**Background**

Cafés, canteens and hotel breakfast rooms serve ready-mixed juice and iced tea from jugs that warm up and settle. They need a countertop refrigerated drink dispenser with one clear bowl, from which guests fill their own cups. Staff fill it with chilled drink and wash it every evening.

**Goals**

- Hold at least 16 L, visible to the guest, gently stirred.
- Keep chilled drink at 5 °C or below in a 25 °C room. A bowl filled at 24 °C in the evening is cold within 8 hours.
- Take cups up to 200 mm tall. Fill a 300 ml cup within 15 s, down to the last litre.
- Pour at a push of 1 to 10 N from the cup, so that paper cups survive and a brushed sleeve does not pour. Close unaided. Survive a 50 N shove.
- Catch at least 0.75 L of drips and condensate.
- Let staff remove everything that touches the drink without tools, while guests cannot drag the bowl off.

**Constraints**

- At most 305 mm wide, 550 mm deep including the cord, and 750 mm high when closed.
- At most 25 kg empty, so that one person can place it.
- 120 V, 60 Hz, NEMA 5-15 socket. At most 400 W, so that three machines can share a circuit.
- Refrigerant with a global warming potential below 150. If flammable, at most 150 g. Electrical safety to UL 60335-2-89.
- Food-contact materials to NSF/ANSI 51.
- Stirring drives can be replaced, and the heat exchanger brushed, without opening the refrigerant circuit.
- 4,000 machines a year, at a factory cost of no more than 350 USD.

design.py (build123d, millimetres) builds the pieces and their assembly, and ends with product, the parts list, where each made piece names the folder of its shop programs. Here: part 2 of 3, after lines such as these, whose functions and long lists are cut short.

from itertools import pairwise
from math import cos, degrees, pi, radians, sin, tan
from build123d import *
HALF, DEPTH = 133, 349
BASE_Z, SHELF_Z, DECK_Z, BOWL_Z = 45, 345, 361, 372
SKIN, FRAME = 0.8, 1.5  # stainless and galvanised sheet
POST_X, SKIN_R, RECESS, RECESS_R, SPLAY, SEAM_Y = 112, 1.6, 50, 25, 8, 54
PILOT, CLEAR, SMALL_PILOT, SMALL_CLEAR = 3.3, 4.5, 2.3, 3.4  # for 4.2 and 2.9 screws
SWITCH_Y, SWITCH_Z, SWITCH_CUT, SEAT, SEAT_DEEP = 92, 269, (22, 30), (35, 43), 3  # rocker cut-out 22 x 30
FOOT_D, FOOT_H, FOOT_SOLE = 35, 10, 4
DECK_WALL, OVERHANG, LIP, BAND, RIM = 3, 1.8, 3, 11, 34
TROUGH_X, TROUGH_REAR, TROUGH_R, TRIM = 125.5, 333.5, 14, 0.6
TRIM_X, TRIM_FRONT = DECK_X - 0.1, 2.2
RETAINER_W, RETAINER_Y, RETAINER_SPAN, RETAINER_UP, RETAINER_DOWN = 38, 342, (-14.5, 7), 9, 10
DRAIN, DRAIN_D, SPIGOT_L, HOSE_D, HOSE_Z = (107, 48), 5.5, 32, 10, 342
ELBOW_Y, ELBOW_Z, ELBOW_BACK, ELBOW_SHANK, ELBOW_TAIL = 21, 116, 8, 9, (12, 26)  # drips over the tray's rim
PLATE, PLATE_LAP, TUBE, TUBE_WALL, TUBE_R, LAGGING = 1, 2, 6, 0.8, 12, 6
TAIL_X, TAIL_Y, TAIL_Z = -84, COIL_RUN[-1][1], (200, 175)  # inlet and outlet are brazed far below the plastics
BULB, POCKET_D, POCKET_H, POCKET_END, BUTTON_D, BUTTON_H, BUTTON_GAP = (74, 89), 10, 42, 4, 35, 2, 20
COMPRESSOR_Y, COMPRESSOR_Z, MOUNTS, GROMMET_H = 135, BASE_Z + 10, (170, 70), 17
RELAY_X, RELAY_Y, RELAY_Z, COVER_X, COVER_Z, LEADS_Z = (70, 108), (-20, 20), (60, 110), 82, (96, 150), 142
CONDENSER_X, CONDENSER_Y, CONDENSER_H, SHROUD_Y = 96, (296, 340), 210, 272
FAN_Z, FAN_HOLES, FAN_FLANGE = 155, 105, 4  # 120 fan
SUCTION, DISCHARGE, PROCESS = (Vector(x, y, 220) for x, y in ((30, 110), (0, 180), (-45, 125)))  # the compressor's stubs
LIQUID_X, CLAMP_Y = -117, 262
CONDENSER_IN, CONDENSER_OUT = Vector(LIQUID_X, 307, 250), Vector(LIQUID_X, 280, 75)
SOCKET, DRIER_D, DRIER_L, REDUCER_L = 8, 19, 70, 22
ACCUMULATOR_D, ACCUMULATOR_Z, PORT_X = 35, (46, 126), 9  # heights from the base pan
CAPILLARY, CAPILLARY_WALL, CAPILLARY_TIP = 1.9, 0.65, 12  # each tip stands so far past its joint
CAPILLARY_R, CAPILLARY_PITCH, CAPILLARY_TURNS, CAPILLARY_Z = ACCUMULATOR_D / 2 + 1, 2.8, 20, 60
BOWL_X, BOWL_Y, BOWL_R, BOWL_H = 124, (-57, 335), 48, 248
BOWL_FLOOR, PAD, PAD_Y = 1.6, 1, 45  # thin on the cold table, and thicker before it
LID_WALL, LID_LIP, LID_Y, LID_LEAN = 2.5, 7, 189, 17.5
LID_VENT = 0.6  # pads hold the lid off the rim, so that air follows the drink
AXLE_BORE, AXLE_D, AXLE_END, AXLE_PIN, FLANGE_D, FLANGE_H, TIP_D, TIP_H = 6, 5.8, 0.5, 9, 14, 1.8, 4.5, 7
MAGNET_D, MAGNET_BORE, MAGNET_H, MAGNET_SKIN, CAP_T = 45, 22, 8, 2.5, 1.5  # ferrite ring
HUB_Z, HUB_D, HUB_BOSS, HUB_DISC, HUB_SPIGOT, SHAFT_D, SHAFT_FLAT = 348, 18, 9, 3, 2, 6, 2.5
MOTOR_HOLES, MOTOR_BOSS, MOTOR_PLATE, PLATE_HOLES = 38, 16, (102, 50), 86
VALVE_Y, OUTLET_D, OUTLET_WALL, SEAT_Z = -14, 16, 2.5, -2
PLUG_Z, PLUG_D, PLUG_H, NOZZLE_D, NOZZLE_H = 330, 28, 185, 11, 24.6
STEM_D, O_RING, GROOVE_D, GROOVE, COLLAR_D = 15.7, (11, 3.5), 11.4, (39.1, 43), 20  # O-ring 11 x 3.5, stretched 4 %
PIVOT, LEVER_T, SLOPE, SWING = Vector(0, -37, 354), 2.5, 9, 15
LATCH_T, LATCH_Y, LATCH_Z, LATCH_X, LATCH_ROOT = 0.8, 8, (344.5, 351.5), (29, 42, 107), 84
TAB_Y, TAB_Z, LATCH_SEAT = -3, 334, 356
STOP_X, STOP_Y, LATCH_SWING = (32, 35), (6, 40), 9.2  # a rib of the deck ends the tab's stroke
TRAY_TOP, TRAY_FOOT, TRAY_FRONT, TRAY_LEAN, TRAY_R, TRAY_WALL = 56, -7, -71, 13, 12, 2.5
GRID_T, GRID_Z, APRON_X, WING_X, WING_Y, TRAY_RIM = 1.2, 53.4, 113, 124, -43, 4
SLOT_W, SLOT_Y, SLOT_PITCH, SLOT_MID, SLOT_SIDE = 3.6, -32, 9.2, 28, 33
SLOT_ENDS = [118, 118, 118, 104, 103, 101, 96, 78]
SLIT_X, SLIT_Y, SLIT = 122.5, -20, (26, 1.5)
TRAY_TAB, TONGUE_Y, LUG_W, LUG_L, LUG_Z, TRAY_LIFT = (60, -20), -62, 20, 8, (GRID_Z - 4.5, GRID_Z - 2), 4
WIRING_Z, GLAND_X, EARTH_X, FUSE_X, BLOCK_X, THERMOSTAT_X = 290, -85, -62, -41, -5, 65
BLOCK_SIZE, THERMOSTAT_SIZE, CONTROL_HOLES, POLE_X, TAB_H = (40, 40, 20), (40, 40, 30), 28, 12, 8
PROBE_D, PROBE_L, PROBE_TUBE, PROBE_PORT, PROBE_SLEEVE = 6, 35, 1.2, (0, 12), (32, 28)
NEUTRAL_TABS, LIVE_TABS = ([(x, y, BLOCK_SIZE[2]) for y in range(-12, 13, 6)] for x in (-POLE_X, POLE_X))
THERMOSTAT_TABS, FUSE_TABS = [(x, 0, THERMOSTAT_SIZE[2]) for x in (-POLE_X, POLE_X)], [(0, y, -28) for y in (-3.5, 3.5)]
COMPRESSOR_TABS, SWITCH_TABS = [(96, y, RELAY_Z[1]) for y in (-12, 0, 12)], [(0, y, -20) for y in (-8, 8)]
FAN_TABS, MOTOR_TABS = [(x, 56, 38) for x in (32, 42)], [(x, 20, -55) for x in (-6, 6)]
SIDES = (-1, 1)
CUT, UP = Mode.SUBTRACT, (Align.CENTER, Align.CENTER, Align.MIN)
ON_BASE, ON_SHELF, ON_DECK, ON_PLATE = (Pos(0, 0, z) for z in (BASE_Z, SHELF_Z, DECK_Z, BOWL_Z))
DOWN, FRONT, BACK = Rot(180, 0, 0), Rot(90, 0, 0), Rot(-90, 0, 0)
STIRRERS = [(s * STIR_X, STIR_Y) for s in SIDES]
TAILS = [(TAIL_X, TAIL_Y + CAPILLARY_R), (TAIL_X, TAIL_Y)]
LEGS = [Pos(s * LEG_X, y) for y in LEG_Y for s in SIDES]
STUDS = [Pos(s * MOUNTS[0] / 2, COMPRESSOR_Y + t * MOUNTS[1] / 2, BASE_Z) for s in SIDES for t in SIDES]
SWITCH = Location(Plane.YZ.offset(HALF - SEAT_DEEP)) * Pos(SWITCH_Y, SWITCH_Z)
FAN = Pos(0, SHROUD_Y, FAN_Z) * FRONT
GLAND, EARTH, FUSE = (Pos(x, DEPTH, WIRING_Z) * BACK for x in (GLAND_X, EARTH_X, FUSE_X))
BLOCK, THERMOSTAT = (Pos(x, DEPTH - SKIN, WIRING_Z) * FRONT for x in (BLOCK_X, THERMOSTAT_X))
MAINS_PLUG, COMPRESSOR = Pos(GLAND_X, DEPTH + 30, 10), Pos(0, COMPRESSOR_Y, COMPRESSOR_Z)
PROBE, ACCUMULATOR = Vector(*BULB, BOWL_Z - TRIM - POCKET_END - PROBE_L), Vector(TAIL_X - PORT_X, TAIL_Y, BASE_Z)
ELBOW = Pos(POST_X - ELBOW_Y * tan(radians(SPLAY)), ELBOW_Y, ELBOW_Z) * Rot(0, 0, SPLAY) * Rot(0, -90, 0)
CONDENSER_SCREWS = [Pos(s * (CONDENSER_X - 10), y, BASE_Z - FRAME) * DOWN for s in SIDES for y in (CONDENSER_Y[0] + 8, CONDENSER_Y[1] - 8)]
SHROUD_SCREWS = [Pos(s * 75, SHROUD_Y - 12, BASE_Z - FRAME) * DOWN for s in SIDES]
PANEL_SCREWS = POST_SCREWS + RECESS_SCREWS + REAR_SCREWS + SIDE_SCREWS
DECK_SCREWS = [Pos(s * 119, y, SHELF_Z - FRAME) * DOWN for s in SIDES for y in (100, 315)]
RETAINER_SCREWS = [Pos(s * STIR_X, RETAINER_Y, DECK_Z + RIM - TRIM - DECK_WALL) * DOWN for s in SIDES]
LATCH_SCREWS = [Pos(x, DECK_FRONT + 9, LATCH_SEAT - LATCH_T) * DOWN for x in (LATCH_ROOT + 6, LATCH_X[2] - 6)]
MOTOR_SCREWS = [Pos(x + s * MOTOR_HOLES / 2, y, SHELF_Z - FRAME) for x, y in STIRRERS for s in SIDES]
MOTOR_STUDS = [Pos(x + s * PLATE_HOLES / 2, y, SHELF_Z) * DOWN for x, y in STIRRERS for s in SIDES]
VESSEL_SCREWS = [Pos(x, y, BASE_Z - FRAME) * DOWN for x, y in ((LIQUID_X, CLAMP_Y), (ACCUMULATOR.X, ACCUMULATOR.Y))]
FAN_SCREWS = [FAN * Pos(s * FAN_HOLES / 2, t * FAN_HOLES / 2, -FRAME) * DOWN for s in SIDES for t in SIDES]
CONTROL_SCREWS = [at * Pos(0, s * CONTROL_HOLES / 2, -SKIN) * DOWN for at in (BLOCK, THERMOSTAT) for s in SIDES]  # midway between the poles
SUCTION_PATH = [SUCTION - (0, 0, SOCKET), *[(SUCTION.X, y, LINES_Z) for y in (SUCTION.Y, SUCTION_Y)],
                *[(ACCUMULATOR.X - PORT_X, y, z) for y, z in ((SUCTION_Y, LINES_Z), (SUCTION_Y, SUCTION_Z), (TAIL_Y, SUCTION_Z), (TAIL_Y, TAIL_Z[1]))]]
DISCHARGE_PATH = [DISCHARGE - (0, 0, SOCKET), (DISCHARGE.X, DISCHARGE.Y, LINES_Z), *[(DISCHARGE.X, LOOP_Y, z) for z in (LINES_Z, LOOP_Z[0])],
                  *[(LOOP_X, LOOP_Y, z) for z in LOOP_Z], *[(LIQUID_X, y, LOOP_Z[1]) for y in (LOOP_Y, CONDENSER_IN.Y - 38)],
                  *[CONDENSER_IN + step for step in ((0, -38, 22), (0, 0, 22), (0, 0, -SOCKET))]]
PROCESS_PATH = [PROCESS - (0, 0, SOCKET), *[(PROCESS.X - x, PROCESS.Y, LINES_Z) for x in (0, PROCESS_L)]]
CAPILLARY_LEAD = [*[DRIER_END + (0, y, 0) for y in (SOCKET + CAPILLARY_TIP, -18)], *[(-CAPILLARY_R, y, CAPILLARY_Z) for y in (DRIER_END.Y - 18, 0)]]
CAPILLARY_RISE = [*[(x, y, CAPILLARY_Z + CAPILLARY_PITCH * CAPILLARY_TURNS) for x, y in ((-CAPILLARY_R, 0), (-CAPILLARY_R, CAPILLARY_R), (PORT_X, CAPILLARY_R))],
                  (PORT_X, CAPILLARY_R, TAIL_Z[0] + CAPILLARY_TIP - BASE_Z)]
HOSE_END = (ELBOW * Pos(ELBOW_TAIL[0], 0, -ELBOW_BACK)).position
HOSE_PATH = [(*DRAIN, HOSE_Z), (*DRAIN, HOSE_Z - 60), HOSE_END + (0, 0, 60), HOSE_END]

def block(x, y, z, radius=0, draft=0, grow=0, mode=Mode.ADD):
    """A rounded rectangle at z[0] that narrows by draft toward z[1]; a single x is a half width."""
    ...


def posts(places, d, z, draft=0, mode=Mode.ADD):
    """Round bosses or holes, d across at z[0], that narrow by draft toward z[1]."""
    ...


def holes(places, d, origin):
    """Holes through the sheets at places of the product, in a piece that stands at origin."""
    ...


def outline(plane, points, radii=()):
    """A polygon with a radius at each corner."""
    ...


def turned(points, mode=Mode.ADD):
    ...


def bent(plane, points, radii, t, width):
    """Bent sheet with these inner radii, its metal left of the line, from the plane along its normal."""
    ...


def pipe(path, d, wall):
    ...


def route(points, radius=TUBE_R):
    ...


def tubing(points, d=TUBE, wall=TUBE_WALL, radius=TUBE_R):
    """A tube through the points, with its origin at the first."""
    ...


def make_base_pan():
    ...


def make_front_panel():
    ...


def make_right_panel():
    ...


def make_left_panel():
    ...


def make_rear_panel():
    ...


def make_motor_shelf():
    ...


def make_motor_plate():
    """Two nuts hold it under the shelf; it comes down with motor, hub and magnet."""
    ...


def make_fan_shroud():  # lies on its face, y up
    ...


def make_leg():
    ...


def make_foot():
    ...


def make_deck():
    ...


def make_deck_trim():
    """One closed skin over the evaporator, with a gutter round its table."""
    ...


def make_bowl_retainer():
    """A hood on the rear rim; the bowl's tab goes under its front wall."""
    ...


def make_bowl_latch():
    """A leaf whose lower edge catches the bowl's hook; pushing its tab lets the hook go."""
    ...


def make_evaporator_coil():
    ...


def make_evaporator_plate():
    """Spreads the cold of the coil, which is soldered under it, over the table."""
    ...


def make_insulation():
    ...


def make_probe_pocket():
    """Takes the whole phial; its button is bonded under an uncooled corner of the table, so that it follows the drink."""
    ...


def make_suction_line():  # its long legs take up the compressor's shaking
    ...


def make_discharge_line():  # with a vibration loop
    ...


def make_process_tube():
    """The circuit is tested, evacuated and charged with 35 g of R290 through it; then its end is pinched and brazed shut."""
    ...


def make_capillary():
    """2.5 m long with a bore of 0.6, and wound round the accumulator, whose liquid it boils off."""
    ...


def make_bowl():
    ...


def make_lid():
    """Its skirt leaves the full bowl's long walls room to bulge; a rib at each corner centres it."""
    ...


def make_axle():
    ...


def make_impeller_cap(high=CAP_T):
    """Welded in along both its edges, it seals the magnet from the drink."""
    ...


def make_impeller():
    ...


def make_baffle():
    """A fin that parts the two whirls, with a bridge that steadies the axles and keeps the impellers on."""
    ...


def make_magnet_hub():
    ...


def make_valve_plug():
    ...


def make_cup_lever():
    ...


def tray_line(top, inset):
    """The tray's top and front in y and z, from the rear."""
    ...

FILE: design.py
def tray_body(top, inset, x, edge=0):
    with BuildPart() as part:
        extrude(outline(Plane.YZ, [*tray_line(top, inset), (RECESS, TRAY_FOOT)], [0, TRAY_R - inset, 0, 0]), HALF + 1, both=True)
        block(x, (-100, 100), (TRAY_FOOT, top + 1), draft=0.5, mode=Mode.INTERSECT)
        if edge:
            fillet([e for e in part.edges() if abs(e.center().X) > POST_X and e.center().Z > 0 and e.center().Y < RECESS - 1], edge)
    return part.part


def tray_hollow():
    with BuildPart() as part:
        add(tray_body(TRAY_TOP - TRAY_WALL, TRAY_WALL, HALF - TRAY_WALL, 1.5))
        block(APRON_X + 2.5, (-100, 100), (TRAY_FOOT, TRAY_TOP), draft=-0.5, mode=CUT)
        block(HALF, (WING_Y, 100), (TRAY_FOOT, TRAY_TOP), grow=2, mode=CUT)
        add(tray_body(GRID_Z - 2, TRAY_WALL + GRID_T, HALF - TRAY_WALL))
    return part.part


def recess(z, inset, draft, mode=Mode.ADD):
    """The outline of the front panel's recess, carried on before the posts."""
    way, splay = (1 if z[1] > z[0] else -1), radians(SPLAY)
    half = [(POST_X - inset / cos(splay) - y * tan(splay), way * y) for y in (WING_Y / 2, RECESS - inset)]
    plan = outline(Plane((0, 0, z[0]), (1, 0, 0), (0, 0, way)), half + [(-x, y) for x, y in half[::-1]], [0, RECESS_R - inset, RECESS_R - inset])
    extrude(plan, abs(z[1] - z[0]), taper=draft, mode=mode)


def tray_plan(z, grow, draft, mode=Mode.ADD):
    """The grid's seat: wide before the posts, narrow in the recess."""
    block(WING_X, (WING_Y, -TRAY_RIM), z, 6 if draft else 2, draft, grow, mode)
    recess(z, TRAY_RIM - grow, draft, mode)


def tray_rake(mode=Mode.ADD):
    """The room under the tray's sides, whose lower edges rise to the cabinet's."""
    extrude(outline(Plane.YZ, [(TRAY_FRONT + 8, TRAY_FOOT), (0, TRAY_FOOT), (0, 0)]), 2 * HALF, both=True, mode=mode)


def make_drip_tray():
    under = GRID_Z - 2
    with BuildPart() as part:
        add(tray_body(TRAY_TOP, 0, HALF, 4))
        add(tray_hollow(), mode=CUT)
        tray_rake(CUT)
        with BuildPart(mode=Mode.INTERSECT):
            block(HALF + 5, (-100, -0.3), (TRAY_FOOT, TRAY_TOP), draft=0.5)
            recess((under, TRAY_TOP), 0.5, 1)
        with BuildPart(mode=CUT):  # bed for the apron
            block(APRON_X + 0.9, (-100, WING_Y + 5), (TRAY_TOP, TRAY_FOOT), draft=0.5)
            add(tray_body(GRID_Z, GRID_T + 0.2, HALF), mode=CUT)
        tray_plan((under + 1, 0), 0, 2)
        tray_plan((GRID_Z, TRAY_WALL), -TRAY_WALL, 2, CUT)
        tray_plan((TRAY_TOP, GRID_Z), 0, 0, CUT)
        block(HALF, (WING_Y, -TRAY_RIM), (TRAY_TOP, GRID_Z), mode=CUT)
        for s in SIDES:
            web, x = s * (SLOT_MID + SLOT_SIDE) / 2, s * TRAY_TAB[0]
            block((web - 1.1, web + 1.1), (-22, 24), (TRAY_WALL, GRID_Z), draft=0.5)  # rib under the grid's web
            block((x - 8, x + 8), (TRAY_TAB[1] - 1, TRAY_TAB[1] + 1), (0, 1 - TRAY_LIFT), draft=2)  # tab that drops into the base pan
            block((x - LUG_W / 2, x + LUG_W / 2), (RECESS - TRAY_RIM - 2, RECESS + LUG_L), LUG_Z, 1)  # lug in the front panel
            with BuildPart():  # toe that stands on the tongue, behind the apron
                block((x - 1.1, x + 1.1), (TRAY_FRONT, WING_Y + 2.4), (under, 0), draft=0.5)
                add(tray_body(GRID_Z, TRAY_WALL, HALF), mode=Mode.INTERSECT)
    return part.part


def make_drip_grid():
    with BuildPart() as part:
        bent(Plane.YZ.offset(-HALF), tray_line(GRID_Z + GRID_T, 0), [TRAY_R - GRID_T], GRID_T, 2 * HALF)
        with BuildPart(mode=Mode.INTERSECT):
            tray_plan((TRAY_TOP, 0), -0.3, 0)
            block(APRON_X, (-100, WING_Y + 5), (TRAY_TOP, TRAY_FOOT - 1))
            block(HALF - 0.5, (WING_Y, -TRAY_RIM), (TRAY_TOP, 0), 2, grow=-0.3)  # wings over the tray's ends
        with BuildSketch(Plane.XY.offset(GRID_Z)):
            for k, end in enumerate(SLOT_ENDS):
                for x0, x1 in ((-end, -SLOT_SIDE), (-SLOT_MID, SLOT_MID), (SLOT_SIDE, end)):
                    with Locations(((x0 + x1) / 2, SLOT_Y + k * SLOT_PITCH)):
                        SlotOverall(x1 - x0, SLOT_W)
            with Locations(*[(s * SLIT_X, SLIT_Y) for s in SIDES]):
                SlotOverall(*SLIT, rotation=90)
        extrude(amount=GRID_T, mode=CUT)
    return part.part


# Bought parts

def tabs(points):
    """6.3 mm terminals that stand along z."""
    with Locations(*points):
        Box(6.3, 0.8, 2 * TAB_H)


def sockets(mouths, length):
    """Upright brazing sockets for the 6 mm tube, with a lead-in."""
    with Locations(*[Pos(mouth) * DOWN for mouth in mouths]):
        Cylinder(4, length, align=UP)
        Cylinder(TUBE / 2 + 0.05, SOCKET, align=UP, mode=CUT)
        Cone(3.7, TUBE / 2, 1, align=UP, mode=CUT)


def make_ring(bore, d, high):
    with BuildPart() as part:
        Cylinder(d / 2, high, align=UP)
        Cylinder(bore / 2, high, align=UP, mode=CUT)
    return part.part


def make_magnet():
    return make_ring(MAGNET_BORE, MAGNET_D, MAGNET_H)


def make_pin(d, z):
    with BuildPart() as part:
        posts([(0, 0)], d, z)
    return part.part


def make_screw(d, length, head, high):
    with BuildPart() as part:
        Cylinder(head / 2, high, align=UP)
        fillet(part.edges().sort_by(Axis.Z)[-1], high / 2)
        posts([(0, 0)], d, (0, -length))
        with Locations((0, 0, high)), PolarLocations(0, 2, angular_range=180):
            Box(head / 2, d / 5, high, mode=CUT)
    return part.part


def make_hexagon(d, flats, high, shank=0):
    """A nut, or with a shank a bolt."""
    with BuildPart() as part:
        with BuildSketch():
            RegularPolygon(flats / 2, 6, major_radius=False)
        extrude(amount=high)
        posts([(0, 0)], d, (0, -shank or high), mode=Mode.ADD if shank else CUT)
    return part.part

def make_compressor():
    at = COMPRESSOR.position
    with BuildPart() as part:
        block(80, (-65, 65), (2, 155), 62)
        fillet(part.edges().group_by(Axis.Z)[-1], 45)
        fillet(part.edges().group_by(Axis.Z)[0], 25)
        block(MOUNTS[0] / 2, (-MOUNTS[1] / 2, MOUNTS[1] / 2), (0, 2), 1, grow=13)
        holes(STUDS, 16, Pos(0, COMPRESSOR_Y, BASE_Z))
        block(RELAY_X, RELAY_Y, RELAY_Z, 4)  # start relay and protector
        cover_catches(0.7)
        tabs(COMPRESSOR_TABS)
        sockets([stub - at for stub in (SUCTION, DISCHARGE, PROCESS)], 45)
    return part.part


def cover_catches(proud, mode=Mode.ADD):
    with Locations(((COVER_X + RELAY_X[1]) / 2, 0, COVER_Z[0] + 4)):
        Box(8 + proud, 2 * (RELAY_Y[1] + proud), 2, mode=mode)


def make_terminal_cover():
    with BuildPart() as part:
        block((COVER_X, RELAY_X[1]), RELAY_Y, COVER_Z, 4, grow=1.6)
        block((COVER_X, RELAY_X[1]), RELAY_Y, (COVER_Z[0], COVER_Z[1] - 1.5), 4, grow=0.1, mode=CUT)
        block(RELAY_X, RELAY_Y, RELAY_Z, 4, grow=0.1, mode=CUT)
        cover_catches(2, CUT)
        with Locations((COVER_X, 0, LEADS_Z)):
            Box(6, 29, 5, mode=CUT)  # the leads leave on the side away from the louvres
    return part.part


def make_grommet():
    foot = COMPRESSOR_Z - BASE_Z
    with BuildPart() as part:
        turned([(4.6, 0), (12, 0), (12, foot), (8, foot), (8, foot + 2), (10, foot + 2), (8, GROMMET_H), (4.6, GROMMET_H)])
    return part.part

def make_condenser():
    middle = sum(CONDENSER_Y) / 2
    with BuildPart() as part:
        with Locations((0, middle, 12)), GridLocations(6, 0, 31, 1):
            Box(0.6, CONDENSER_Y[1] - CONDENSER_Y[0], CONDENSER_H - 12, align=UP)
        for s in SIDES:
            block((s * (CONDENSER_X - FRAME), s * CONDENSER_X), CONDENSER_Y, (0, CONDENSER_H))
            block((s * (CONDENSER_X - 18), s * CONDENSER_X), CONDENSER_Y, (0, FRAME))
        holes(CONDENSER_SCREWS, PILOT, ON_BASE)
        inlet, outlet = (port - (0, 0, BASE_Z) for port in (CONDENSER_IN, CONDENSER_OUT))
        rows = [outlet.Z + 22 * k for k in range(7, -1, -1)]
        turns = [((-1) ** k * (CONDENSER_X + 11), inlet.Y, z) for k in range(7) for z in rows[k:k + 2]]
        add(pipe(route([inlet, (inlet.X, inlet.Y, rows[0]), *turns, (outlet.X, inlet.Y, outlet.Z), outlet], 10), TUBE, 0))
        sockets([inlet], SOCKET + 2)
    return part.part


def make_vessel(d, length, outlet):
    """A spun copper shell with a brazing socket at each end; the one at z = 0 takes the 6 mm tube."""
    with BuildPart() as part:
        neck = SOCKET + d / 2 - 4
        turned([(0, 0), (4, 0), (4, SOCKET), (d / 2, neck + 1), (d / 2, length - neck - 2), (outlet / 2 + 1, length - SOCKET), (outlet / 2 + 1, length), (0, length)])
        turned([(0, 0), (3.7, 0), (TUBE / 2 + 0.05, 1), (TUBE / 2 + 0.05, SOCKET), (d / 2 - 0.8, neck + 1.5), (d / 2 - 0.8, length - neck - 2.5),
                (outlet / 2 + 0.05, length - SOCKET - 0.5), (outlet / 2 + 0.05, length), (0, length)], CUT)
    return part.part


def make_accumulator():
    """Both sockets are on top: liquid stays below, and vapour leaves by a U-tube that picks up the oil through a small hole."""
    low, top = ACCUMULATOR_Z
    ports, mouth = [(s * PORT_X, 0) for s in SIDES], TAIL_Z[1] + SOCKET - BASE_Z
    with BuildPart() as part:
        for inset, mode in ((0, Mode.ADD), (1, CUT)):
            r = ACCUMULATOR_D / 2 - inset
            revolve(outline(Plane.XZ, [(r, low + inset), (r, top - inset), (0, top - inset), (0, low + inset)], [4 - inset] * 2), Axis.Z, mode=mode)
        sockets([(x, y, mouth) for x, y in ports], mouth - top)
        posts(ports, TUBE - 2 * TUBE_WALL, (mouth, top - 1), mode=CUT)
        add(pipe(route([(-PORT_X, 0, top - 1), (-PORT_X, 0, low + 6), (0, 12, low + 6), (0, 12, top - 6)], 5), TUBE, TUBE_WALL))
        posts([(-PORT_X / 2, 6)], 0.8, (low + 2, low + 6), mode=CUT)
        posts([(0, 0)], 10, (0, low))  # steel foot
        posts([(0, 0)], 4, (0, 10), mode=CUT)
    return part.part


def make_accumulator_lagging():
    (low, top), d = ACCUMULATOR_Z, 2 * CAPILLARY_R + 2
    with BuildPart() as part:
        posts([(0, 0)], d + 2 * LAGGING, (low - LAGGING, top + LAGGING))
        posts([(0, 0)], 10 + 2 * LAGGING, (2 * FRAME, low))
        posts([(0, 0)], d, ACCUMULATOR_Z, mode=CUT)
        posts([(0, 0)], 10, (0, low), mode=CUT)
        posts([(s * PORT_X, 0) for s in SIDES], 8, (top, top + LAGGING), mode=CUT)
        for run in (CAPILLARY_LEAD, CAPILLARY_RISE):
            add(pipe(route(run), CAPILLARY + 0.5, 0), mode=CUT)
    return part.part


def make_probe_lagging():
    d, long = PROBE_SLEEVE
    with BuildPart() as part:
        add(make_ring(PROBE_TUBE, d, long))
        posts([(0, 0)], POCKET_D, (0, SHELF_Z - FRAME - (BOWL_Z - TRIM - POCKET_H)), mode=CUT)
    return part.part


def make_drier_clamp():
    high = CONDENSER_OUT.Z - BASE_Z
    with BuildPart() as part:
        posts([(0, 0)], 8, (0, high))
        posts([(0, 0)], 4, (0, 10), mode=CUT)
        with Locations(Pos(0, 0, high) * FRONT):
            Cylinder(DRIER_D / 2 + 1, 12)
            Cylinder(DRIER_D / 2, 12, mode=CUT)
    return part.part


def make_fan_frame():
    with BuildPart() as part:
        block(60, (-60, 60), (0, FAN_FLANGE), 6)
        block(60, (-60, 60), (38 - FAN_FLANGE, 38), 6)
        posts([(0, 0)], 119, (0, 38))
        posts([(0, 0)], 114, (0, 38), mode=CUT)
        posts([(0, 0)], 50, (0, 8))
        with PolarLocations(0, 2, angular_range=180):
            Box(116, 5, 4, align=UP)
        posts([(0, 0)], 8, (8, 30))
        with GridLocations(FAN_HOLES, FAN_HOLES, 2, 2):
            Cylinder(2.2, 38, align=UP, mode=CUT)
        tabs(FAN_TABS)
    return part.part


def make_fan_rotor():
    with BuildPart() as part:
        with PolarLocations(38, 5), Locations(Pos(0, 0, 22) * Rot(35, 0, 0)):
            Box(36, 30, 1.5)
        posts([(0, 0)], 110, (0, 38), mode=Mode.INTERSECT)
        posts([(0, 0)], 50, (8.2, 36))
        posts([(0, 0)], 8.1, (8, 30.2), mode=CUT)
    return part.part


def make_stirring_motor():
    with BuildPart() as part:
        posts([(0, 0)], 70, (0, -55))
        fillet(part.edges().filter_by(GeomType.CIRCLE), 4)
        posts([(0, 0)], MOTOR_BOSS - 0.2, (0, 2))
        posts([(0, 0)], SHAFT_D + 0.04, (2, -45), mode=CUT)
        posts([(s * MOTOR_HOLES / 2, 0) for s in SIDES], 4, (0, -9), mode=CUT)
        tabs(MOTOR_TABS)
    return part.part


def make_motor_shaft():
    with BuildPart() as part:
        posts([(0, 0)], SHAFT_D - 0.03, (-45, 18))
        block(5, (SHAFT_FLAT, 5), (4, 18), mode=CUT)
    return part.part


def make_control(size, poles, spindle=0):
    """The terminal block or the thermostat, on its mounting face."""
    with BuildPart() as part:
        Box(*size, align=UP)
        posts([(0, s * CONTROL_HOLES / 2) for s in SIDES], 4, (0, 10), mode=CUT)
        tabs(poles)
        if spindle:
            posts([(0, 0)], 6, (0, -spindle))
            block(0.6, (-3, 3), (-spindle, 2 - spindle), mode=CUT)  # set with a screwdriver
            posts([PROBE_PORT], PROBE_TUBE + 0.1, (size[2], size[2] - SOCKET), mode=CUT)
    return part.part


def make_probe():
    with BuildPart() as part:
        posts([(0, 0)], PROBE_D, (0, PROBE_L))
        posts([(0, 0)], PROBE_TUBE + 0.1, (0, SOCKET), mode=CUT)
    return part.part


def make_probe_tube():
    x, y, z = (THERMOSTAT * Pos(*PROBE_PORT, THERMOSTAT_SIZE[2])).position - PROBE
    return pipe(route([(0, 0, SOCKET), (0, 0, z), (-PROBE.X, 60, z), (-PROBE.X, y - 65, z), (x, y - 25, z), (x, y + SOCKET, z)]), PROBE_TUBE, 0)


def make_switch_body():
    with BuildPart() as part:
        block(SWITCH_CUT[0] / 2, (-SWITCH_CUT[1] / 2, SWITCH_CUT[1] / 2), (0, -20), 1, grow=-0.1)
        block(SWITCH_CUT[0] / 2, (-SWITCH_CUT[1] / 2, SWITCH_CUT[1] / 2), (0, 2), 0.5, grow=1.5)
        with Locations((0, 0, -SKIN - 1.05)):
            Box(8, SWITCH_CUT[1] + 1, 2)  # catches behind the panel
        block(9.5, (-13.5, 13.5), (2, -8), mode=CUT)
        tabs(SWITCH_TABS)
    return part.part


def make_switch_rocker():
    with BuildPart() as part:
        extrude(outline(Plane.YZ, [(-12.5, -3), (12.5, -3), (12.5, 6.5), (0, 3), (-12.5, 2.5)], [0, 0, 0.5, 30, 0.5]), 9.4, both=True)
    return part.part


def make_gland():  # M16
    with BuildPart() as part:
        add(make_hexagon(16, 19, 3.5, 8))
        turned([(0, 3.5), (7.6, 3.5), (7.6, 5.5), (10.6, 5.5), (10.6, 19), (7.6, 25), (0, 25)])
        posts([(0, 0)], 8, (-8, 25), mode=CUT)
    return part.part


def make_fuse_holder():  # M12 x 1, for a 5 x 20 fuse
    with BuildPart() as part:
        posts([(0, 0)], 15, (0, 8))
        block(0.7, (-5, 5), (8, 6), mode=CUT)
        posts([(0, 0)], 12, (0, -12))
        posts([(0, 0)], 10.5, (0, FUSE_TABS[0][2]))
        tabs(FUSE_TABS)
    return part.part


def make_mains_plug():  # NEMA 5-15
    with BuildPart() as part:
        block((0, 34), (-13, 13), (-10, 10), 4)
        with Locations((42, 0, 4)), GridLocations(0, 12.7, 1, 2):
            Box(16, 1.5, 6.3)
        with Locations(Pos(34, 0, -6) * Rot(0, 90, 0)):
            Cylinder(2.4, 21, align=UP)
    return part.part


def make_drain_elbow():  # M10 x 1
    tail = Pos(0, 0, -ELBOW_BACK) * Rot(0, 90, 0)
    with BuildPart() as part:
        posts([(0, 0)], 10, (-ELBOW_BACK - 4.5, ELBOW_SHANK))
        posts([(0, 0)], 14, (-SKIN, -SKIN - 1.5))
        add(tail * make_pin(DRAIN_D + 2.5, (0, ELBOW_TAIL[1])))
        add(tail * make_pin(DRAIN_D, (0, ELBOW_TAIL[1])), mode=CUT)
        posts([(0, 0)], DRAIN_D + 0.5, (-ELBOW_BACK - 3, ELBOW_SHANK), mode=CUT)
    return part.part


def leaning(lid):
    turn = Rot(0, 90 - LID_LEAN, 0) * Rot(0, 0, 90)
    box = (turn * lid).bounding_box()
    return Pos(TRIM_X - box.min.X, LID_Y, -box.min.Z) * turn


def carry(start, end):
    """Centre, axis and angle of the turn, and the rise, that take the lid from one place to another."""
    turn = (end * start.inverse()).wrapped.Transformation().GetRotation()
    axis, angle = Vector(turn.X(), turn.Y(), turn.Z()).normalized(), turn.GetRotationAngle()
    rise = (end.position - start.position).dot(axis) / axis.Z
    chord = end.position - start.position - (0, 0, rise)
    return start.position + chord / 2 + axis.cross(chord) / (2 * tan(angle / 2)), axis, degrees(angle), rise


if __name__ == "__main__":
    lid, leg, foot, axle, impeller, magnet, hub = make_lid(), make_leg(), make_foot(), make_axle(), make_impeller(), make_magnet(), make_magnet_hub()
    retainer, motor, shaft, grommet, motor_plate = make_bowl_retainer(), make_stirring_motor(), make_motor_shaft(), make_grommet(), make_motor_plate()
    sheet_screw, deck_screw, machine_screw = make_screw(4.2, 9.5, 8, 3.4), make_screw(4.2, 13, 8, 3.4), make_screw(4, 8, 8, 3.1)
    in_bowl = [Pos(x, y, BOWL_Z + BOWL_FLOOR) for x, y in STIRRERS]
    hubs = [Pos(x, y, HUB_Z) for x, y in STIRRERS]
    motors = [Pos(x, y, SHELF_Z - 2 * FRAME) for x, y in STIRRERS]
    lagged_from, lagged_d = BASE_Z + ACCUMULATOR_Z[1] + LAGGING, TUBE + 2 * LAGGING
    inside, lock_nut = Pos(0, 0, -SKIN) * DOWN, make_hexagon(4, 7, 5)
    earths = [EARTH * inside * Pos(0, 0, z) for z in (0, 5.8)]
    lid_at = leaning(lid)
    lid_hub, lid_axis, lid_turn, lid_rise = carry(lid_at, Pos(0, sum(BOWL_Y) / 2, BOWL_Z + BOWL_H + LID_VENT) * Rot(0, 0, 180))
    assembly = Compound(children=[
        ON_BASE * make_base_pan(),  # Base pan-1
        ON_BASE * make_front_panel(),  # Front panel-1
        Pos(HALF, 0, BASE_Z) * make_right_panel(),  # Right panel-1
        Pos(-HALF, 0, BASE_Z) * make_left_panel(),  # Left panel-1
        Pos(0, DEPTH, BASE_Z) * make_rear_panel(),  # Rear panel-1
        ON_SHELF * make_motor_shelf(),  # Motor shelf-1
        *[at * motor_plate for at in motors],  # Motor plate
        FAN * make_fan_shroud(),  # Fan shroud-1
        *[at * Pos(0, 0, FOOT_SOLE) * leg for at in LEGS],  # Leg
        *[at * foot for at in LEGS],  # Foot
        ON_DECK * make_deck(),  # Deck-1
        ON_DECK * make_deck_trim(),  # Deck trim-1
        *[Pos(x, RETAINER_Y, DECK_Z + RIM) * retainer for x, _ in STIRRERS],  # Bowl retainer
        Pos(0, 0, LATCH_SEAT) * make_bowl_latch(),  # Bowl latch-1
        ON_PLATE * make_evaporator_plate(),  # Evaporator plate-1
        ON_PLATE * make_evaporator_coil(),  # Evaporator coil-1
        ON_PLATE * make_insulation(),  # Insulation-1
        Pos(*BULB, BOWL_Z - TRIM) * make_probe_pocket(),  # Probe pocket-1
        Pos(SUCTION_PATH[0]) * make_suction_line(),  # Suction line-1
        Pos(DISCHARGE_PATH[0]) * make_discharge_line(),  # Discharge line-1
        Pos(PROCESS_PATH[0]) * make_process_tube(),  # Process tube-1
        Pos(ACCUMULATOR) * make_capillary(),  # Capillary-1
        ON_PLATE * make_bowl(),  # Bowl-1
        lid_at * lid,  # Lid-1
        *[at * axle for at in in_bowl],  # Axle
        *[at * Pos(0, 0, FLANGE_H) * impeller for at in in_bowl],  # Impeller
        *[at * Pos(0, 0, FLANGE_H) * make_impeller_cap() for at in in_bowl],  # Impeller cap
        Pos(0, 0, BOWL_Z + BOWL_FLOOR) * make_baffle(),  # Baffle-1
        *[at * hub for at in hubs],  # Magnet hub
        Pos(0, VALVE_Y, PLUG_Z) * make_valve_plug(),  # Valve plug-1
        Pos(PIVOT) * make_cup_lever(),  # Cup lever-1
        ON_BASE * make_drip_tray(),  # Drip tray-1
        ON_BASE * make_drip_grid(),  # Drip grid-1
        Pos(0, VALVE_Y, PLUG_Z + GROOVE[1] - O_RING[1] / 2) * Torus(sum(O_RING) / 2, O_RING[1] / 2),  # Valve O-ring-1
        *[at * Pos(0, 0, FLANGE_H + CAP_T) * magnet for at in in_bowl],  # Impeller magnet
        *[at * Pos(0, 0, HUB_BOSS + HUB_DISC) * magnet for at in hubs],  # Drive magnet
        *[at * Pos(0, SHAFT_FLAT + 6, HUB_BOSS / 2) * BACK * make_pin(4, (0, -6)) for at in hubs],  # Set screw
        *[at * motor for at in motors],  # Stirring motor
        *[at * shaft for at in motors],  # Motor shaft
        COMPRESSOR * make_compressor(),  # Compressor-1
        COMPRESSOR * make_terminal_cover(),  # Terminal cover-1
        *[at * grommet for at in STUDS],  # Compressor grommet
        *[at * Pos(0, 0, -FRAME) * make_pin(6, (0, 30)) for at in STUDS],  # Compressor stud
        *[at * make_ring(6.4, 9, GROMMET_H) for at in STUDS],  # Compressor sleeve
        *[at * Pos(0, 0, GROMMET_H) * make_ring(6.4, 18, 1.6) for at in STUDS],  # Compressor washer
        *[at * Pos(0, 0, GROMMET_H + 1.6) * make_hexagon(6, 10, 7) for at in STUDS],  # Compressor nut
        ON_BASE * make_condenser(),  # Condenser-1
        Pos(CONDENSER_OUT + (0, SOCKET, 0)) * FRONT * make_vessel(DRIER_D, DRIER_L, CAPILLARY),  # Drier-1
        Pos(LIQUID_X, CLAMP_Y, BASE_Z) * make_drier_clamp(),  # Drier clamp-1

        Pos(*TAILS[0], TAIL_Z[0] + SOCKET) * DOWN * make_vessel(8, REDUCER_L, CAPILLARY),  # Reducer-1
        Pos(ACCUMULATOR) * make_accumulator(),  # Accumulator-1
        Pos(ACCUMULATOR) * make_accumulator_lagging(),  # Accumulator lagging-1
        *[Pos(x, y, lagged_from) * make_ring(TUBE, lagged_d, SHELF_Z - FRAME - lagged_from) for x, y in TAILS],  # Tail lagging
        Pos(SUCTION_PATH[0]) * tubing([*SUCTION_PATH[:-1], (*SUCTION_PATH[-1][:2], lagged_from)], lagged_d, LAGGING),  # Suction lagging-1
        Pos(*BULB, SHELF_Z - FRAME) * DOWN * make_probe_lagging(),  # Probe lagging-1
        FAN * make_fan_frame(),  # Fan frame-1
        FAN * make_fan_rotor(),  # Fan rotor-1
        BLOCK * make_control(BLOCK_SIZE, NEUTRAL_TABS + LIVE_TABS),  # Terminal block-1
        THERMOSTAT * make_control(THERMOSTAT_SIZE, THERMOSTAT_TABS, 4),  # Thermostat-1
        Pos(PROBE) * make_probe(),  # Thermostat probe-1
        Pos(PROBE) * make_probe_tube(),  # Probe tube-1
        SWITCH * make_switch_body(),  # Switch body-1
        SWITCH * make_switch_rocker(),  # Switch rocker-1
        GLAND * make_gland(),  # Cord gland-1
        GLAND * inside * make_hexagon(16, 22, 5),  # Gland nut-1
        MAINS_PLUG * make_mains_plug(),  # Mains plug-1
        FUSE * make_fuse_holder(),  # Fuse holder-1
        FUSE * inside * make_hexagon(12, 15, 4),  # Fuse nut-1
        EARTH * make_screw(4, 16, 8, 3.1),  # Earth screw-1

        *[at * make_ring(4.3, 10, 0.8) for at in earths],  # Earth terminal
        *[at * Pos(0, 0, 0.8) * lock_nut for at in earths],  # Earth nut
        Pos(HOSE_PATH[0]) * tubing(HOSE_PATH, HOSE_D, 1.5, 60),  # Condensate hose-1
        *[Pos(at) * make_ring(HOSE_D - 0.2, HOSE_D + 1.2, 6) for at in ((*DRAIN, HOSE_Z - 9), HOSE_END + (0, 0, 3))],  # Hose clip
        ELBOW * make_drain_elbow(),  # Drain elbow-1
        ELBOW * make_hexagon(10, 13, 3),  # Drain nut-1
        *[at * ON_BASE * make_hexagon(8, 13, 5.3, 16) for at in LEGS],  # Leg bolt
        *[at * sheet_screw for at in CONDENSER_SCREWS],  # Condenser screw
        *[at * sheet_screw for at in SHROUD_SCREWS],  # Shroud screw
        *[at * sheet_screw for at in PANEL_SCREWS],  # Panel screw
        *[at * deck_screw for at in DECK_SCREWS],  # Deck screw
        *[at * make_screw(2.9, 9.5, 5.5, 2.4) for at in RETAINER_SCREWS],  # Retainer screw
        *[at * make_screw(2.9, 6.5, 5.5, 2.4) for at in LATCH_SCREWS],  # Latch screw
        *[at * machine_screw for at in MOTOR_SCREWS],  # Motor screw
        *[at * make_pin(4, (0, 10)) for at in MOTOR_STUDS],  # Motor stud
        *[at * Pos(0, 0, 2 * FRAME) * lock_nut for at in MOTOR_STUDS],  # Motor nut
        *[at * machine_screw for at in VESSEL_SCREWS],  # Vessel screw
        *[at * make_screw(4, 12, 8, 3.1) for at in FAN_SCREWS],  # Fan screw
        *[at * Pos(0, 0, -FRAME - FAN_FLANGE) * DOWN * lock_nut for at in FAN_SCREWS],  # Fan nut
        *[at * machine_screw for at in CONTROL_SCREWS],  # Control screw
    ])

    def copies(name, last, first=1):
        return [f"{name}-{k}" for k in range(first, last + 1)]

    def put(names, way, travel=30):
        return {"put": [names] if isinstance(names, str) else names, "from": way, "travel": travel}

    def made(finish, material, *names, **more):
        return {name: {"folder": name.lower().replace(" ", "_"), "material": material, "finish": finish, **more} for name in names}

    def bought(what, finish, material, grams, **more):
        return {"bought": what, "finish": finish, "material": material, "grams": grams, **more}

    def tapped(points, deep, d=4, pitch=0.7, male=False):
        return [{"male": male, "d": d, "pitch": pitch, "from": [x, y, 0], "to": [x, y, deep]} for x, y in points]

    def end(at, x, y, z):
        """The tip of a terminal, and the way in which a wire leaves it."""
        way = Plane(at).z_dir * (1 if z > 0 else -1)
        return (at * Pos(x, y, z)).position + way * TAB_H, way

    def cable(finish, start, stop, *via, d=2.4):
        points = [start[0], *map(Vector, via), stop[0]]
        ways = [start[1], *[(b - a).normalized() for a, b in zip(points, points[2:])], -stop[1]]
        return {"d": d, "finish": finish, "through": [["frame", p, w] for p, w in zip(points, ways)]}

    # Wiring
    neutral, live, stat, fuse, switch, compressor = ([end(at, *tab) for tab in places] for at, places in (
        (BLOCK, NEUTRAL_TABS), (BLOCK, LIVE_TABS), (THERMOSTAT, THERMOSTAT_TABS), (FUSE, FUSE_TABS), (SWITCH, SWITCH_TABS), (COMPRESSOR, COMPRESSOR_TABS)))
    cord_end, earth = end(GLAND, 0, 0, -6), [((at * Pos(s * 4.8, 0, 0.8)).position, Vector(s, -1, 0).normalized()) for s, at in zip(SIDES, earths)]
    leads = [[(COMPRESSOR * Pos(COVER_X + x, y, LEADS_Z)).position for x in (-8, -1, 6)] for _, y, _ in COMPRESSOR_TABS]
    poles = ("white plastic", neutral), ("red plastic", live)
    cables = [
        cable("black rubber", (cord_end[0], -cord_end[1]), (MAINS_PLUG.position, Vector(-1, 0, 0)), *[(GLAND_X, DEPTH + y, WIRING_Z) for y in (10, 24, 27)],
              (GLAND_X, DEPTH + 42, WIRING_Z - 14), (GLAND_X - 2, DEPTH + 44, WIRING_Z - 40), (GLAND_X - 30, DEPTH + 34, 45), d=8),
        cable("black plastic", cord_end, fuse[0], (-62, 302, 298)),
        cable("white plastic", cord_end, neutral[4], (-50, 306, 308)),
        cable("green plastic", cord_end, earth[0], (-76, 320, 284)),
        cable("black plastic", fuse[1], switch[1], (-20, 265, 284), (8, 215, 282), (30, 135, 280)),
        cable("red plastic", live[3], switch[0], (14, 240, 276), (24, 150, 274), (70, 105, 266)),
        cable("red plastic", live[4], stat[0], (25, 298, 294)),
        cable("white plastic", neutral[3], compressor[0], (0, 245, 270), (22, 165, 262), (58, 128, 225), *leads[0]),
        cable("green plastic", earth[1], compressor[1], (-48, 300, 273), (4, 245, 265), (24, 175, 256), (58, 139, 225), *leads[1]),
        cable("red plastic", stat[1], compressor[2], (60, 285, 282), (22, 245, 270), (26, 185, 250), (58, 150, 225), *leads[2]),
        *[cable(colour, pole[0], end(FAN, *tab), (tab[0] - 25, 260, 268), (tab[0], 212, 232)) for (colour, pole), tab in zip(poles, FAN_TABS)],
        *[cable(colour, pole[k], end(at, *tab), (at.position.X / 2, 255, 268)) for k, at in enumerate(motors, 1) for (colour, pole), tab in zip(poles, MOTOR_TABS)],
    ]

    STAINLESS, ABOVE, BELOW, BEFORE, BEHIND = "stainless steel 304", [0, 0, 1], [0, 0, -1], [0, -1, 0], [0, 1, 0]
    inward = Plane(ELBOW).z_dir
    MOTOR, FAN_UNIT = "shaded-pole gear motor 120 V 25 W, 250 rpm, 0.1 Nm, thermally protected", "axial fan 120 x 38, 120 V 18 W, impedance protected"
    ROCKER, STAT = "rocker switch 22 x 30, 125 V 16 A, sealed contacts", "bulb thermostat 0 to 10 C, 125 V 16 A, sealed contacts"
    control_threads, foot_thread = tapped([(0, s * CONTROL_HOLES / 2) for s in SIDES], 10), tapped([(0, 0)], 10)
    product = {
        "name": "Refrigerated drink dispenser",
        "yearly": 4000,
        "pieces": {
            **made("stainless steel", STAINLESS, "Front panel", "Right panel", "Left panel", "Rear panel", "Deck trim", "Drip grid", "Cup lever", "Valve plug", "Axle"),
            **made("stainless steel", "stainless steel 303", "Leg"),
            **made("zinc steel", "galvanised steel DX51D", "Base pan", "Motor shelf", "Motor plate", "Fan shroud"),
            **made("#5d646b plastic", "ABS", "Drip tray", "Bowl retainer"),
            **made("#5d646b plastic", "ABS V0", "Deck"),
            **made("clear", "copolyester", "Bowl", "Lid", "Baffle"),
            **made("#3c4046 plastic", "acetal (POM)", "Impeller", "Impeller cap"),
            **made("black rubber", "rubber NBR", "Foot"),
            **made("stainless steel", "stainless spring steel 301", "Bowl latch", flexible=True),
            **made("aluminium", "aluminium 6061-T6", "Probe pocket"),
            **made("copper", "copper", "Evaporator plate", "Evaporator coil", "Suction line", "Discharge line", "Capillary"),
            **made("copper", "copper", "Process tube", set=True),
            **made("#c4c7cb plastic", "foam", "Insulation"),  # closed-cell urethane
            **made("zinc steel", "free-cutting steel 11SMnPb30", "Magnet hub"),
            "Valve O-ring": {"bought": "ORING 11x3.5", "material": "silicone"},  # 30 Shore A; the plug's weight squeezes it about 13 %, drawn 10 %
            "Impeller magnet": bought("ferrite ring magnet 45 x 22 x 8, four poles", "dark grey paint", "ferrite", 47),
            "Drive magnet": bought("ferrite ring magnet 45 x 22 x 8, four poles", "dark grey paint", "ferrite", 47),
            "Stirring motor": bought(MOTOR, "zinc steel", "steel", 880, threads=tapped([(s * MOTOR_HOLES / 2, 0) for s in SIDES], -9)),
            "Motor shaft": bought(MOTOR, "steel", "steel", 14),
            # 3.5 cm3 suit the cold table: 180 W of cooling at -23 C, 115 W at -32 C
            "Compressor": bought("hermetic low-back-pressure compressor R290, 3.5 cm3, 120 V 200 W, with start relay and overload protector", "black paint", "steel", 7000),
            "Terminal cover": bought("clip-on cover, sold with the compressor", "black plastic", "PA6 V0", 12),
            "Compressor grommet": bought("compressor mounting grommet 24 x 17", "black rubber", "rubber", 7),
            "Compressor sleeve": bought("spacer sleeve 6.4 x 9 x 17", "zinc steel", "steel", 4),
            "Compressor washer": bought("wide washer ISO 7093 M6", "zinc steel", "steel", 3),
            "Condenser": bought("finned-tube condenser 192 x 210 x 44", "aluminium", "copper", 900),
            "Drier": bought("copper filter drier 19 x 70, 6 to 2 mm", "copper", "copper", 22),
            "Reducer": bought("copper reducing coupling, 6 to 2 mm", "copper", "copper", 4),
            "Drier clamp": bought("pipe clamp 19 with M4 boss", "stainless steel", STAINLESS, 14, threads=foot_thread),
            "Accumulator": bought("copper suction accumulator 35 x 80 with U-tube and M4 foot", "copper", "copper", 150, threads=foot_thread),
            **{f"{name} lagging": bought("self-adhesive foam insulation tape", "black rubber", "foam", grams)
               for name, grams in (("Accumulator", 7), ("Tail", 3), ("Suction", 6), ("Probe", 2))},
            "Fan frame": bought(FAN_UNIT, "black paint", "aluminium", 380),
            "Fan rotor": bought(FAN_UNIT, "black plastic", "PBT-GF30", 120),
            "Terminal block": bought("terminal block, 2 poles of five 6.3 mm tabs, M4 brass inserts, 250 V 16 A", "white plastic", "PA6 V0", 35, threads=control_threads),
            "Thermostat": bought(STAT, "zinc steel", "steel", 70, threads=control_threads),
            "Thermostat probe": bought("sensing phial 6 x 35 on its capillary", "copper", "copper", 6),
            "Probe tube": bought("capillary 1.2 of the sensing phial", "copper", "copper", 2.7, flexible=True),
            "Switch body": bought(ROCKER, "black plastic", "PA6 V0", 12),
            "Switch rocker": bought(ROCKER, "black plastic", "PA6 V0", 3),
            "Cord gland": {"bought": "GLAND M16"},
            "Gland nut": bought("gland lock nut M16 x 1.5", "black plastic", "PA6", 2, threads=tapped([(0, 0)], 5, 16, 1.5)),
            "Fuse holder": bought("panel fuse holder with ceramic fuse 5 x 20, T 8 A 250 V", "black plastic", "PA6 V0", 8, threads=tapped([(0, 0)], -12, 12, 1, True)),
            "Fuse nut": bought("panel nut M12 x 1", "black plastic", "PA6", 0.5, threads=tapped([(0, 0)], 4, 12, 1)),
            "Mains plug": bought("mains plug NEMA 5-15 on a three-core cord", "black rubber", "PVC", 40),
            "Earth terminal": bought("earth ring terminal M4", "brass", "brass", 0.45),
            "Condensate hose": bought("silicone hose 10 x 1.5", "white plastic", "silicone", 15, tube=HOSE_D),
            "Drain elbow": bought("bulkhead elbow M10 x 1 with 8 mm hose tail", "#5d646b plastic", "PP", 2, threads=tapped([(0, 0)], ELBOW_SHANK, 10, 1, True)),
            "Drain nut": bought("panel nut M10 x 1", "#5d646b plastic", "PP", 0.2, threads=tapped([(0, 0)], 3, 10, 1)),
            "Hose clip": bought("spring band hose clip 10", "stainless steel", "stainless spring steel 301", 1.2),
            **{name: {"bought": size} for size, names in {
                "TAPPING 4.2x9.5": ["Condenser screw", "Shroud screw", "Panel screw"], "TAPPING 4.2x13": ["Deck screw"],
                "TAPPING 2.9x9.5": ["Retainer screw"], "TAPPING 2.9x6.5": ["Latch screw"], "ISO7045 M4x8": ["Motor screw", "Control screw", "Vessel screw"],
                "ISO7045 M4x12": ["Fan screw"], "ISO7045 M4x16": ["Earth screw"], "ISO10511 M4": ["Earth nut", "Fan nut", "Motor nut"], "ISO4026 M4x6": ["Set screw"],
                "ISO4017 M8x16": ["Leg bolt"], "STUD M6x30": ["Compressor stud"], "STUD M4x10": ["Motor stud"],
                "ISO7040 M6": ["Compressor nut"]}.items() for name in names},
        },
        "bodies": {
            "frame": ["Base pan-1"],
            "lever": ["Cup lever-1"],
            "plug": ["Valve plug-1", "Valve O-ring-1"],
            "rocker": ["Switch rocker-1"],
            "fan": ["Fan rotor-1"],
            "lid": ["Lid-1"],
            **{f"drive {k}": [f"{name}-{k}" for name in ("Motor shaft", "Magnet hub", "Set screw", "Drive magnet")] for k in (1, 2)},
            **{f"impeller {k}": [f"Impeller-{k}", f"Impeller cap-{k}", f"Impeller magnet-{k}"] for k in (1, 2)},
        },
        "joins": [
            *[[f"Foot-{k}", f"Leg-{k}", "snap"] for k in range(1, 5)],
            *[[stud, "Base pan-1", "press"] for stud in copies("Compressor stud", 4)],  # self-clinching, drawn without their heads
            *[[stud, "Motor shelf-1", "press"] for stud in copies("Motor stud", 4)],
            # The refrigerant circuit is brazed, not soldered
            *[[f"{a}-1", f"{b}-1", "solder"] for a, b in pairwise(["Compressor", "Discharge line", "Condenser", "Drier", "Capillary", "Reducer",
                                                                   "Evaporator coil", "Accumulator", "Suction line", "Compressor", "Process tube"])],
            ["Drier clamp-1", "Drier-1", "clamp"], ["Terminal cover-1", "Compressor-1", "snap"],
            ["Evaporator plate-1", "Evaporator coil-1", "solder"], ["Capillary-1", "Accumulator-1", "solder"],  # soft solder passes the heat
            ["Evaporator plate-1", "Deck trim-1", "glue"], ["Probe pocket-1", "Deck trim-1", "glue"],  # heat-conducting epoxy
            ["Deck trim-1", "Deck-1", "glue"], ["Insulation-1", "Evaporator plate-1", "glue"],  # silicone, also round the drain and along the sill
            ["Thermostat probe-1", "Probe pocket-1", "glue"],  # heat-conducting silicone
            *[[f"{tape} lagging-{k}", f"{cold}-1", "glue"] for tape, k, cold in (
                ("Accumulator", 1, "Accumulator"), ("Tail", 1, "Evaporator coil"), ("Tail", 2, "Evaporator coil"), ("Suction", 1, "Suction line"), ("Probe", 1, "Probe pocket"))],
            ["Probe tube-1", "Thermostat probe-1", "solder"], ["Probe tube-1", "Thermostat-1", "solder"],  # bought and fitted as one sealed unit
            *[["Condensate hose-1", spigot, "press"] for spigot in ("Deck-1", "Drain elbow-1")], *[[clip, "Condensate hose-1", "clamp"] for clip in copies("Hose clip", 2)],
            ["Switch body-1", "Right panel-1", "snap"],
            ["Bowl-1", "Deck trim-1", "rests"],  # it is also caught by the retainers and the latch
            ["Drip tray-1", "Base pan-1", "rests"], ["Drip grid-1", "Drip tray-1", "rests"],
            *[join for k in (1, 2) for join in (
                [f"Axle-{k}", "Bowl-1", "rests"], [f"Axle-{k}", "Baffle-1", "snap"], [f"Drive magnet-{k}", f"Magnet hub-{k}", "glue"],
                [f"Impeller-{k}", f"Impeller magnet-{k}", "overmould"], [f"Impeller cap-{k}", f"Impeller-{k}", "weld"])],  # ultrasonic shear weld, drawn as welded
        ],
        "joints": [
            {"name": "pour", "type": "hinge", "on": "frame", "moves": "lever", "at": PIVOT, "axis": [1, 0, 0], "range": [0, SWING], "holds_by": "hand"},
            {"name": "valve", "type": "slide", "on": "frame", "moves": "plug", "at": [0, VALVE_Y, BOWL_Z], "axis": ABOVE, "range": [0, 5.2], "lifts_off": True},
            {"name": "switch", "type": "hinge", "on": "frame", "moves": "rocker", "at": SWITCH.position, "axis": BEFORE, "range": [0, 17], "holds_by": ["Switch body-1", "Switch rocker-1"]},
            {"name": "fan", "type": "hinge", "on": "frame", "moves": "fan", "at": FAN.position, "axis": BEHIND},
            *[{"name": f"{name} {k}", "type": "hinge", "on": "frame", "moves": f"{body} {k}", "at": at.position, "axis": ABOVE}
              for name, body, places in (("motor", "drive", motors), ("stir", "impeller", in_bowl)) for k, at in enumerate(places, 1)],
            {"name": "lid", "type": "turn-slide", "on": "frame", "moves": "lid", "at": lid_hub, "axis": ABOVE, "about": lid_axis, "loose": True,
             "range": {"slide": [0, lid_rise + 150], "turn": [0, lid_turn]}, "after": {"lid.slide": lid_rise + 150}},
        ],
        # The magnets couple through the floor without teeth; they slip at 65 N mm, and the vanes need 20
        "couples": [{"follows": f"stir {k}", "drive": f"motor {k}", "ratio": 1, "between": [f"Impeller magnet-{k}", f"Drive magnet-{k}"]} for k in (1, 2)],
        "stops": [{"joint": "pour", "at": angle, "between": ["Cup lever-1", "Bowl-1"]} for angle in (0, SWING)]
                 + [{"joint": "valve", "at": 0, "between": ["Valve O-ring-1", "Bowl-1"]}, {"joint": "latch", "at": LATCH_SWING, "between": ["latch", "Deck-1"]}],
        "limbs": [{"name": "latch", "of": "Bowl latch-1", "box": [[0, -20, -40], [LATCH_ROOT - 0.5, 20, 0]], "at": [LATCH_ROOT, LATCH_Y, LATCH_Z[0]],
                   "axis": BELOW, "range": [0, LATCH_SWING]}],
        "followers": [{"joint": "valve", "between": ["Valve plug-1", "Cup lever-1"], "toward": -1}],
        "cables": cables,
        "order": [  # leg bolts, motor screws and set screws go in with thread-locker, which is not listed as a join
            put("Base pan-1", ABOVE), put(copies("Compressor stud", 4), BELOW, 35),
            put(copies("Leg", 4), BELOW), put(copies("Leg bolt", 4), ABOVE), put(copies("Foot", 4), BELOW),
            {"group": "compressor", "steps": [put("Compressor-1", ABOVE), put(copies("Compressor grommet", 4), BELOW)]}, put("@compressor", ABOVE, 50),
            put(copies("Compressor sleeve", 4), ABOVE), put(copies("Compressor washer", 4), ABOVE, 15), put(copies("Compressor nut", 4), ABOVE, 15),
            put("Condenser-1", ABOVE), put(copies("Condenser screw", 4), BELOW),
            put("Drier clamp-1", ABOVE), put("Vessel screw-1", BELOW), put("Drier-1", BEFORE, 35),
            {"group": "accumulator", "steps": [put("Accumulator-1", ABOVE), put("Capillary-1", ABOVE, 120), put("Reducer-1", ABOVE)]},
            {"put": ["@accumulator"], "path": [[0, -24, 0], [0, 0, 200]]}, put("Vessel screw-2", BELOW),
            put(["Suction line-1", "Process tube-1"], ABOVE), put("Discharge line-1", ABOVE, 110),
            {"group": "front", "steps": [put("Front panel-1", ABOVE), {"put": ["Drain elbow-1"], "path": [-inward * (ELBOW_SHANK + SKIN), [0, 60, 0]]}, put("Drain nut-1", inward)]},
            put("@front", BEFORE, 100), put(copies("Panel screw", 2), BEFORE),
            {"group": "rear", "steps": [
                put("Rear panel-1", ABOVE), put(["Terminal block-1", "Thermostat-1"], BEFORE), put(copies("Control screw", 4) + ["Cord gland-1", "Fuse holder-1", "Earth screw-1"], BEHIND),
                put(["Gland nut-1", "Fuse nut-1"], BEFORE, 45), *[put(f"Earth {name}-{k}", BEFORE) for k in (1, 2) for name in ("terminal", "nut")]]},
            put("@rear", BEHIND, 60), put(copies("Panel screw", 6, 5), BEHIND),
            {"group": "evaporator", "steps": [put("Evaporator plate-1", ABOVE), put("Evaporator coil-1", BELOW)]},
            {"group": "table", "steps": [put("Deck trim-1", ABOVE), put("@evaporator", BELOW), put("Probe pocket-1", BELOW), put("Insulation-1", BELOW, 200)]},
            {"group": "deck", "steps": [put("Deck-1", ABOVE), put("@table", ABOVE, 230), put(copies("Bowl retainer", 2), ABOVE), put(copies("Retainer screw", 2), BELOW, 50)]},
            {"group": "head", "steps": [put("Motor shelf-1", ABOVE), put(copies("Motor stud", 4), ABOVE), put("@deck", ABOVE, 200), put(copies("Deck screw", 4), BELOW)]},
            put("@head", ABOVE, 200), put(copies("Panel screw", 4, 3), BEFORE), put(copies("Panel screw", 8, 7), BEHIND),
            # With both sides still open, the tails are brazed under a wet rag; the circuit is charged, and the process tube sealed
            {"put": ["Accumulator lagging-1"], "in_place": "wound"}, *[{"put": [tape], "in_place": "wound"} for tape in ("Suction lagging-1", *copies("Tail lagging", 2))],

            # Fan and drives go in and out by the sides, past the closed circuit; without the fan, the condenser lies open to a brush
            {"group": "fan", "steps": [put("Fan shroud-1", ABOVE), put(["Fan frame-1", "Fan rotor-1"], BEFORE), put(copies("Fan screw", 4), BEHIND),
                                       *[{"put": copies("Fan nut", 3 + s, 2 + s), "path": [[0, -10, 0], [s * 60, 0, 0]]} for s in SIDES]]},
            {"put": ["@fan"], "path": [[0, 0, 22], [240, 0, 0]]}, put(copies("Shroud screw", 2), BELOW),
            *[step for k, s in enumerate(SIDES, 1) for step in (
                {"group": f"drive {k}", "steps": [
                    put(f"Motor plate-{k}", ABOVE), put([f"Stirring motor-{k}", f"Motor shaft-{k}"], BELOW), put(copies("Motor screw", 2 * k, 2 * k - 1), ABOVE),
                    put(f"Magnet hub-{k}", ABOVE), put(f"Set screw-{k}", BEHIND), put(f"Drive magnet-{k}", ABOVE)]},  # the hub's height is set on a gauge
                {"put": [f"@drive {k}"], "path": [[0, 0, -52], [0, -8, 0], [s * 130, 0, 0]]},
                {"put": copies("Motor nut", 2 * k, 2 * k - 1), "path": [[0, 0, -30], [0, -50, 0], [s * 130, 0, 0]]})],
            *[{"put": [name], "path": [[0, 0, z], [0, 30, 0], [70, 0, 0]]} for name, z in (("Thermostat probe-1", -55), ("Hose clip-1", -30))],
            {"put": ["Hose clip-2"], "path": [[0, 0, 15], [0, 50, 0], [30, 0, 0]]},  # the clips come in on the hose
            {"put": ["Condensate hose-1", "Probe tube-1"], "in_place": "threaded"}, {"put": ["Probe lagging-1"], "in_place": "wound"},
            {"put": ["Terminal cover-1"], "path": [[0, 0, 25], [60, 0, 0]]},
            put("Bowl latch-1", BELOW), put(copies("Latch screw", 2), BELOW),
            {"put": ["Left panel-1"], "path": [[0, 0, -4], [-30, 0, 0]]}, put(copies("Panel screw", 11, 9), [-1, 0, 0]),
            {"put": ["Right panel-1"], "path": [[0, 0, -4], [30, 0, 0]]}, put(copies("Panel screw", 14, 12), [1, 0, 0]),
            put(["Switch body-1", "Switch rocker-1"], [1, 0, 0], 40), put("Mains plug-1", BEHIND),
            {"group": "tray", "steps": [put("Drip tray-1", ABOVE), put("Drip grid-1", ABOVE, 70)]}, {"put": ["@tray"], "path": [[0, 0, TRAY_LIFT], [0, -130, 0]]},
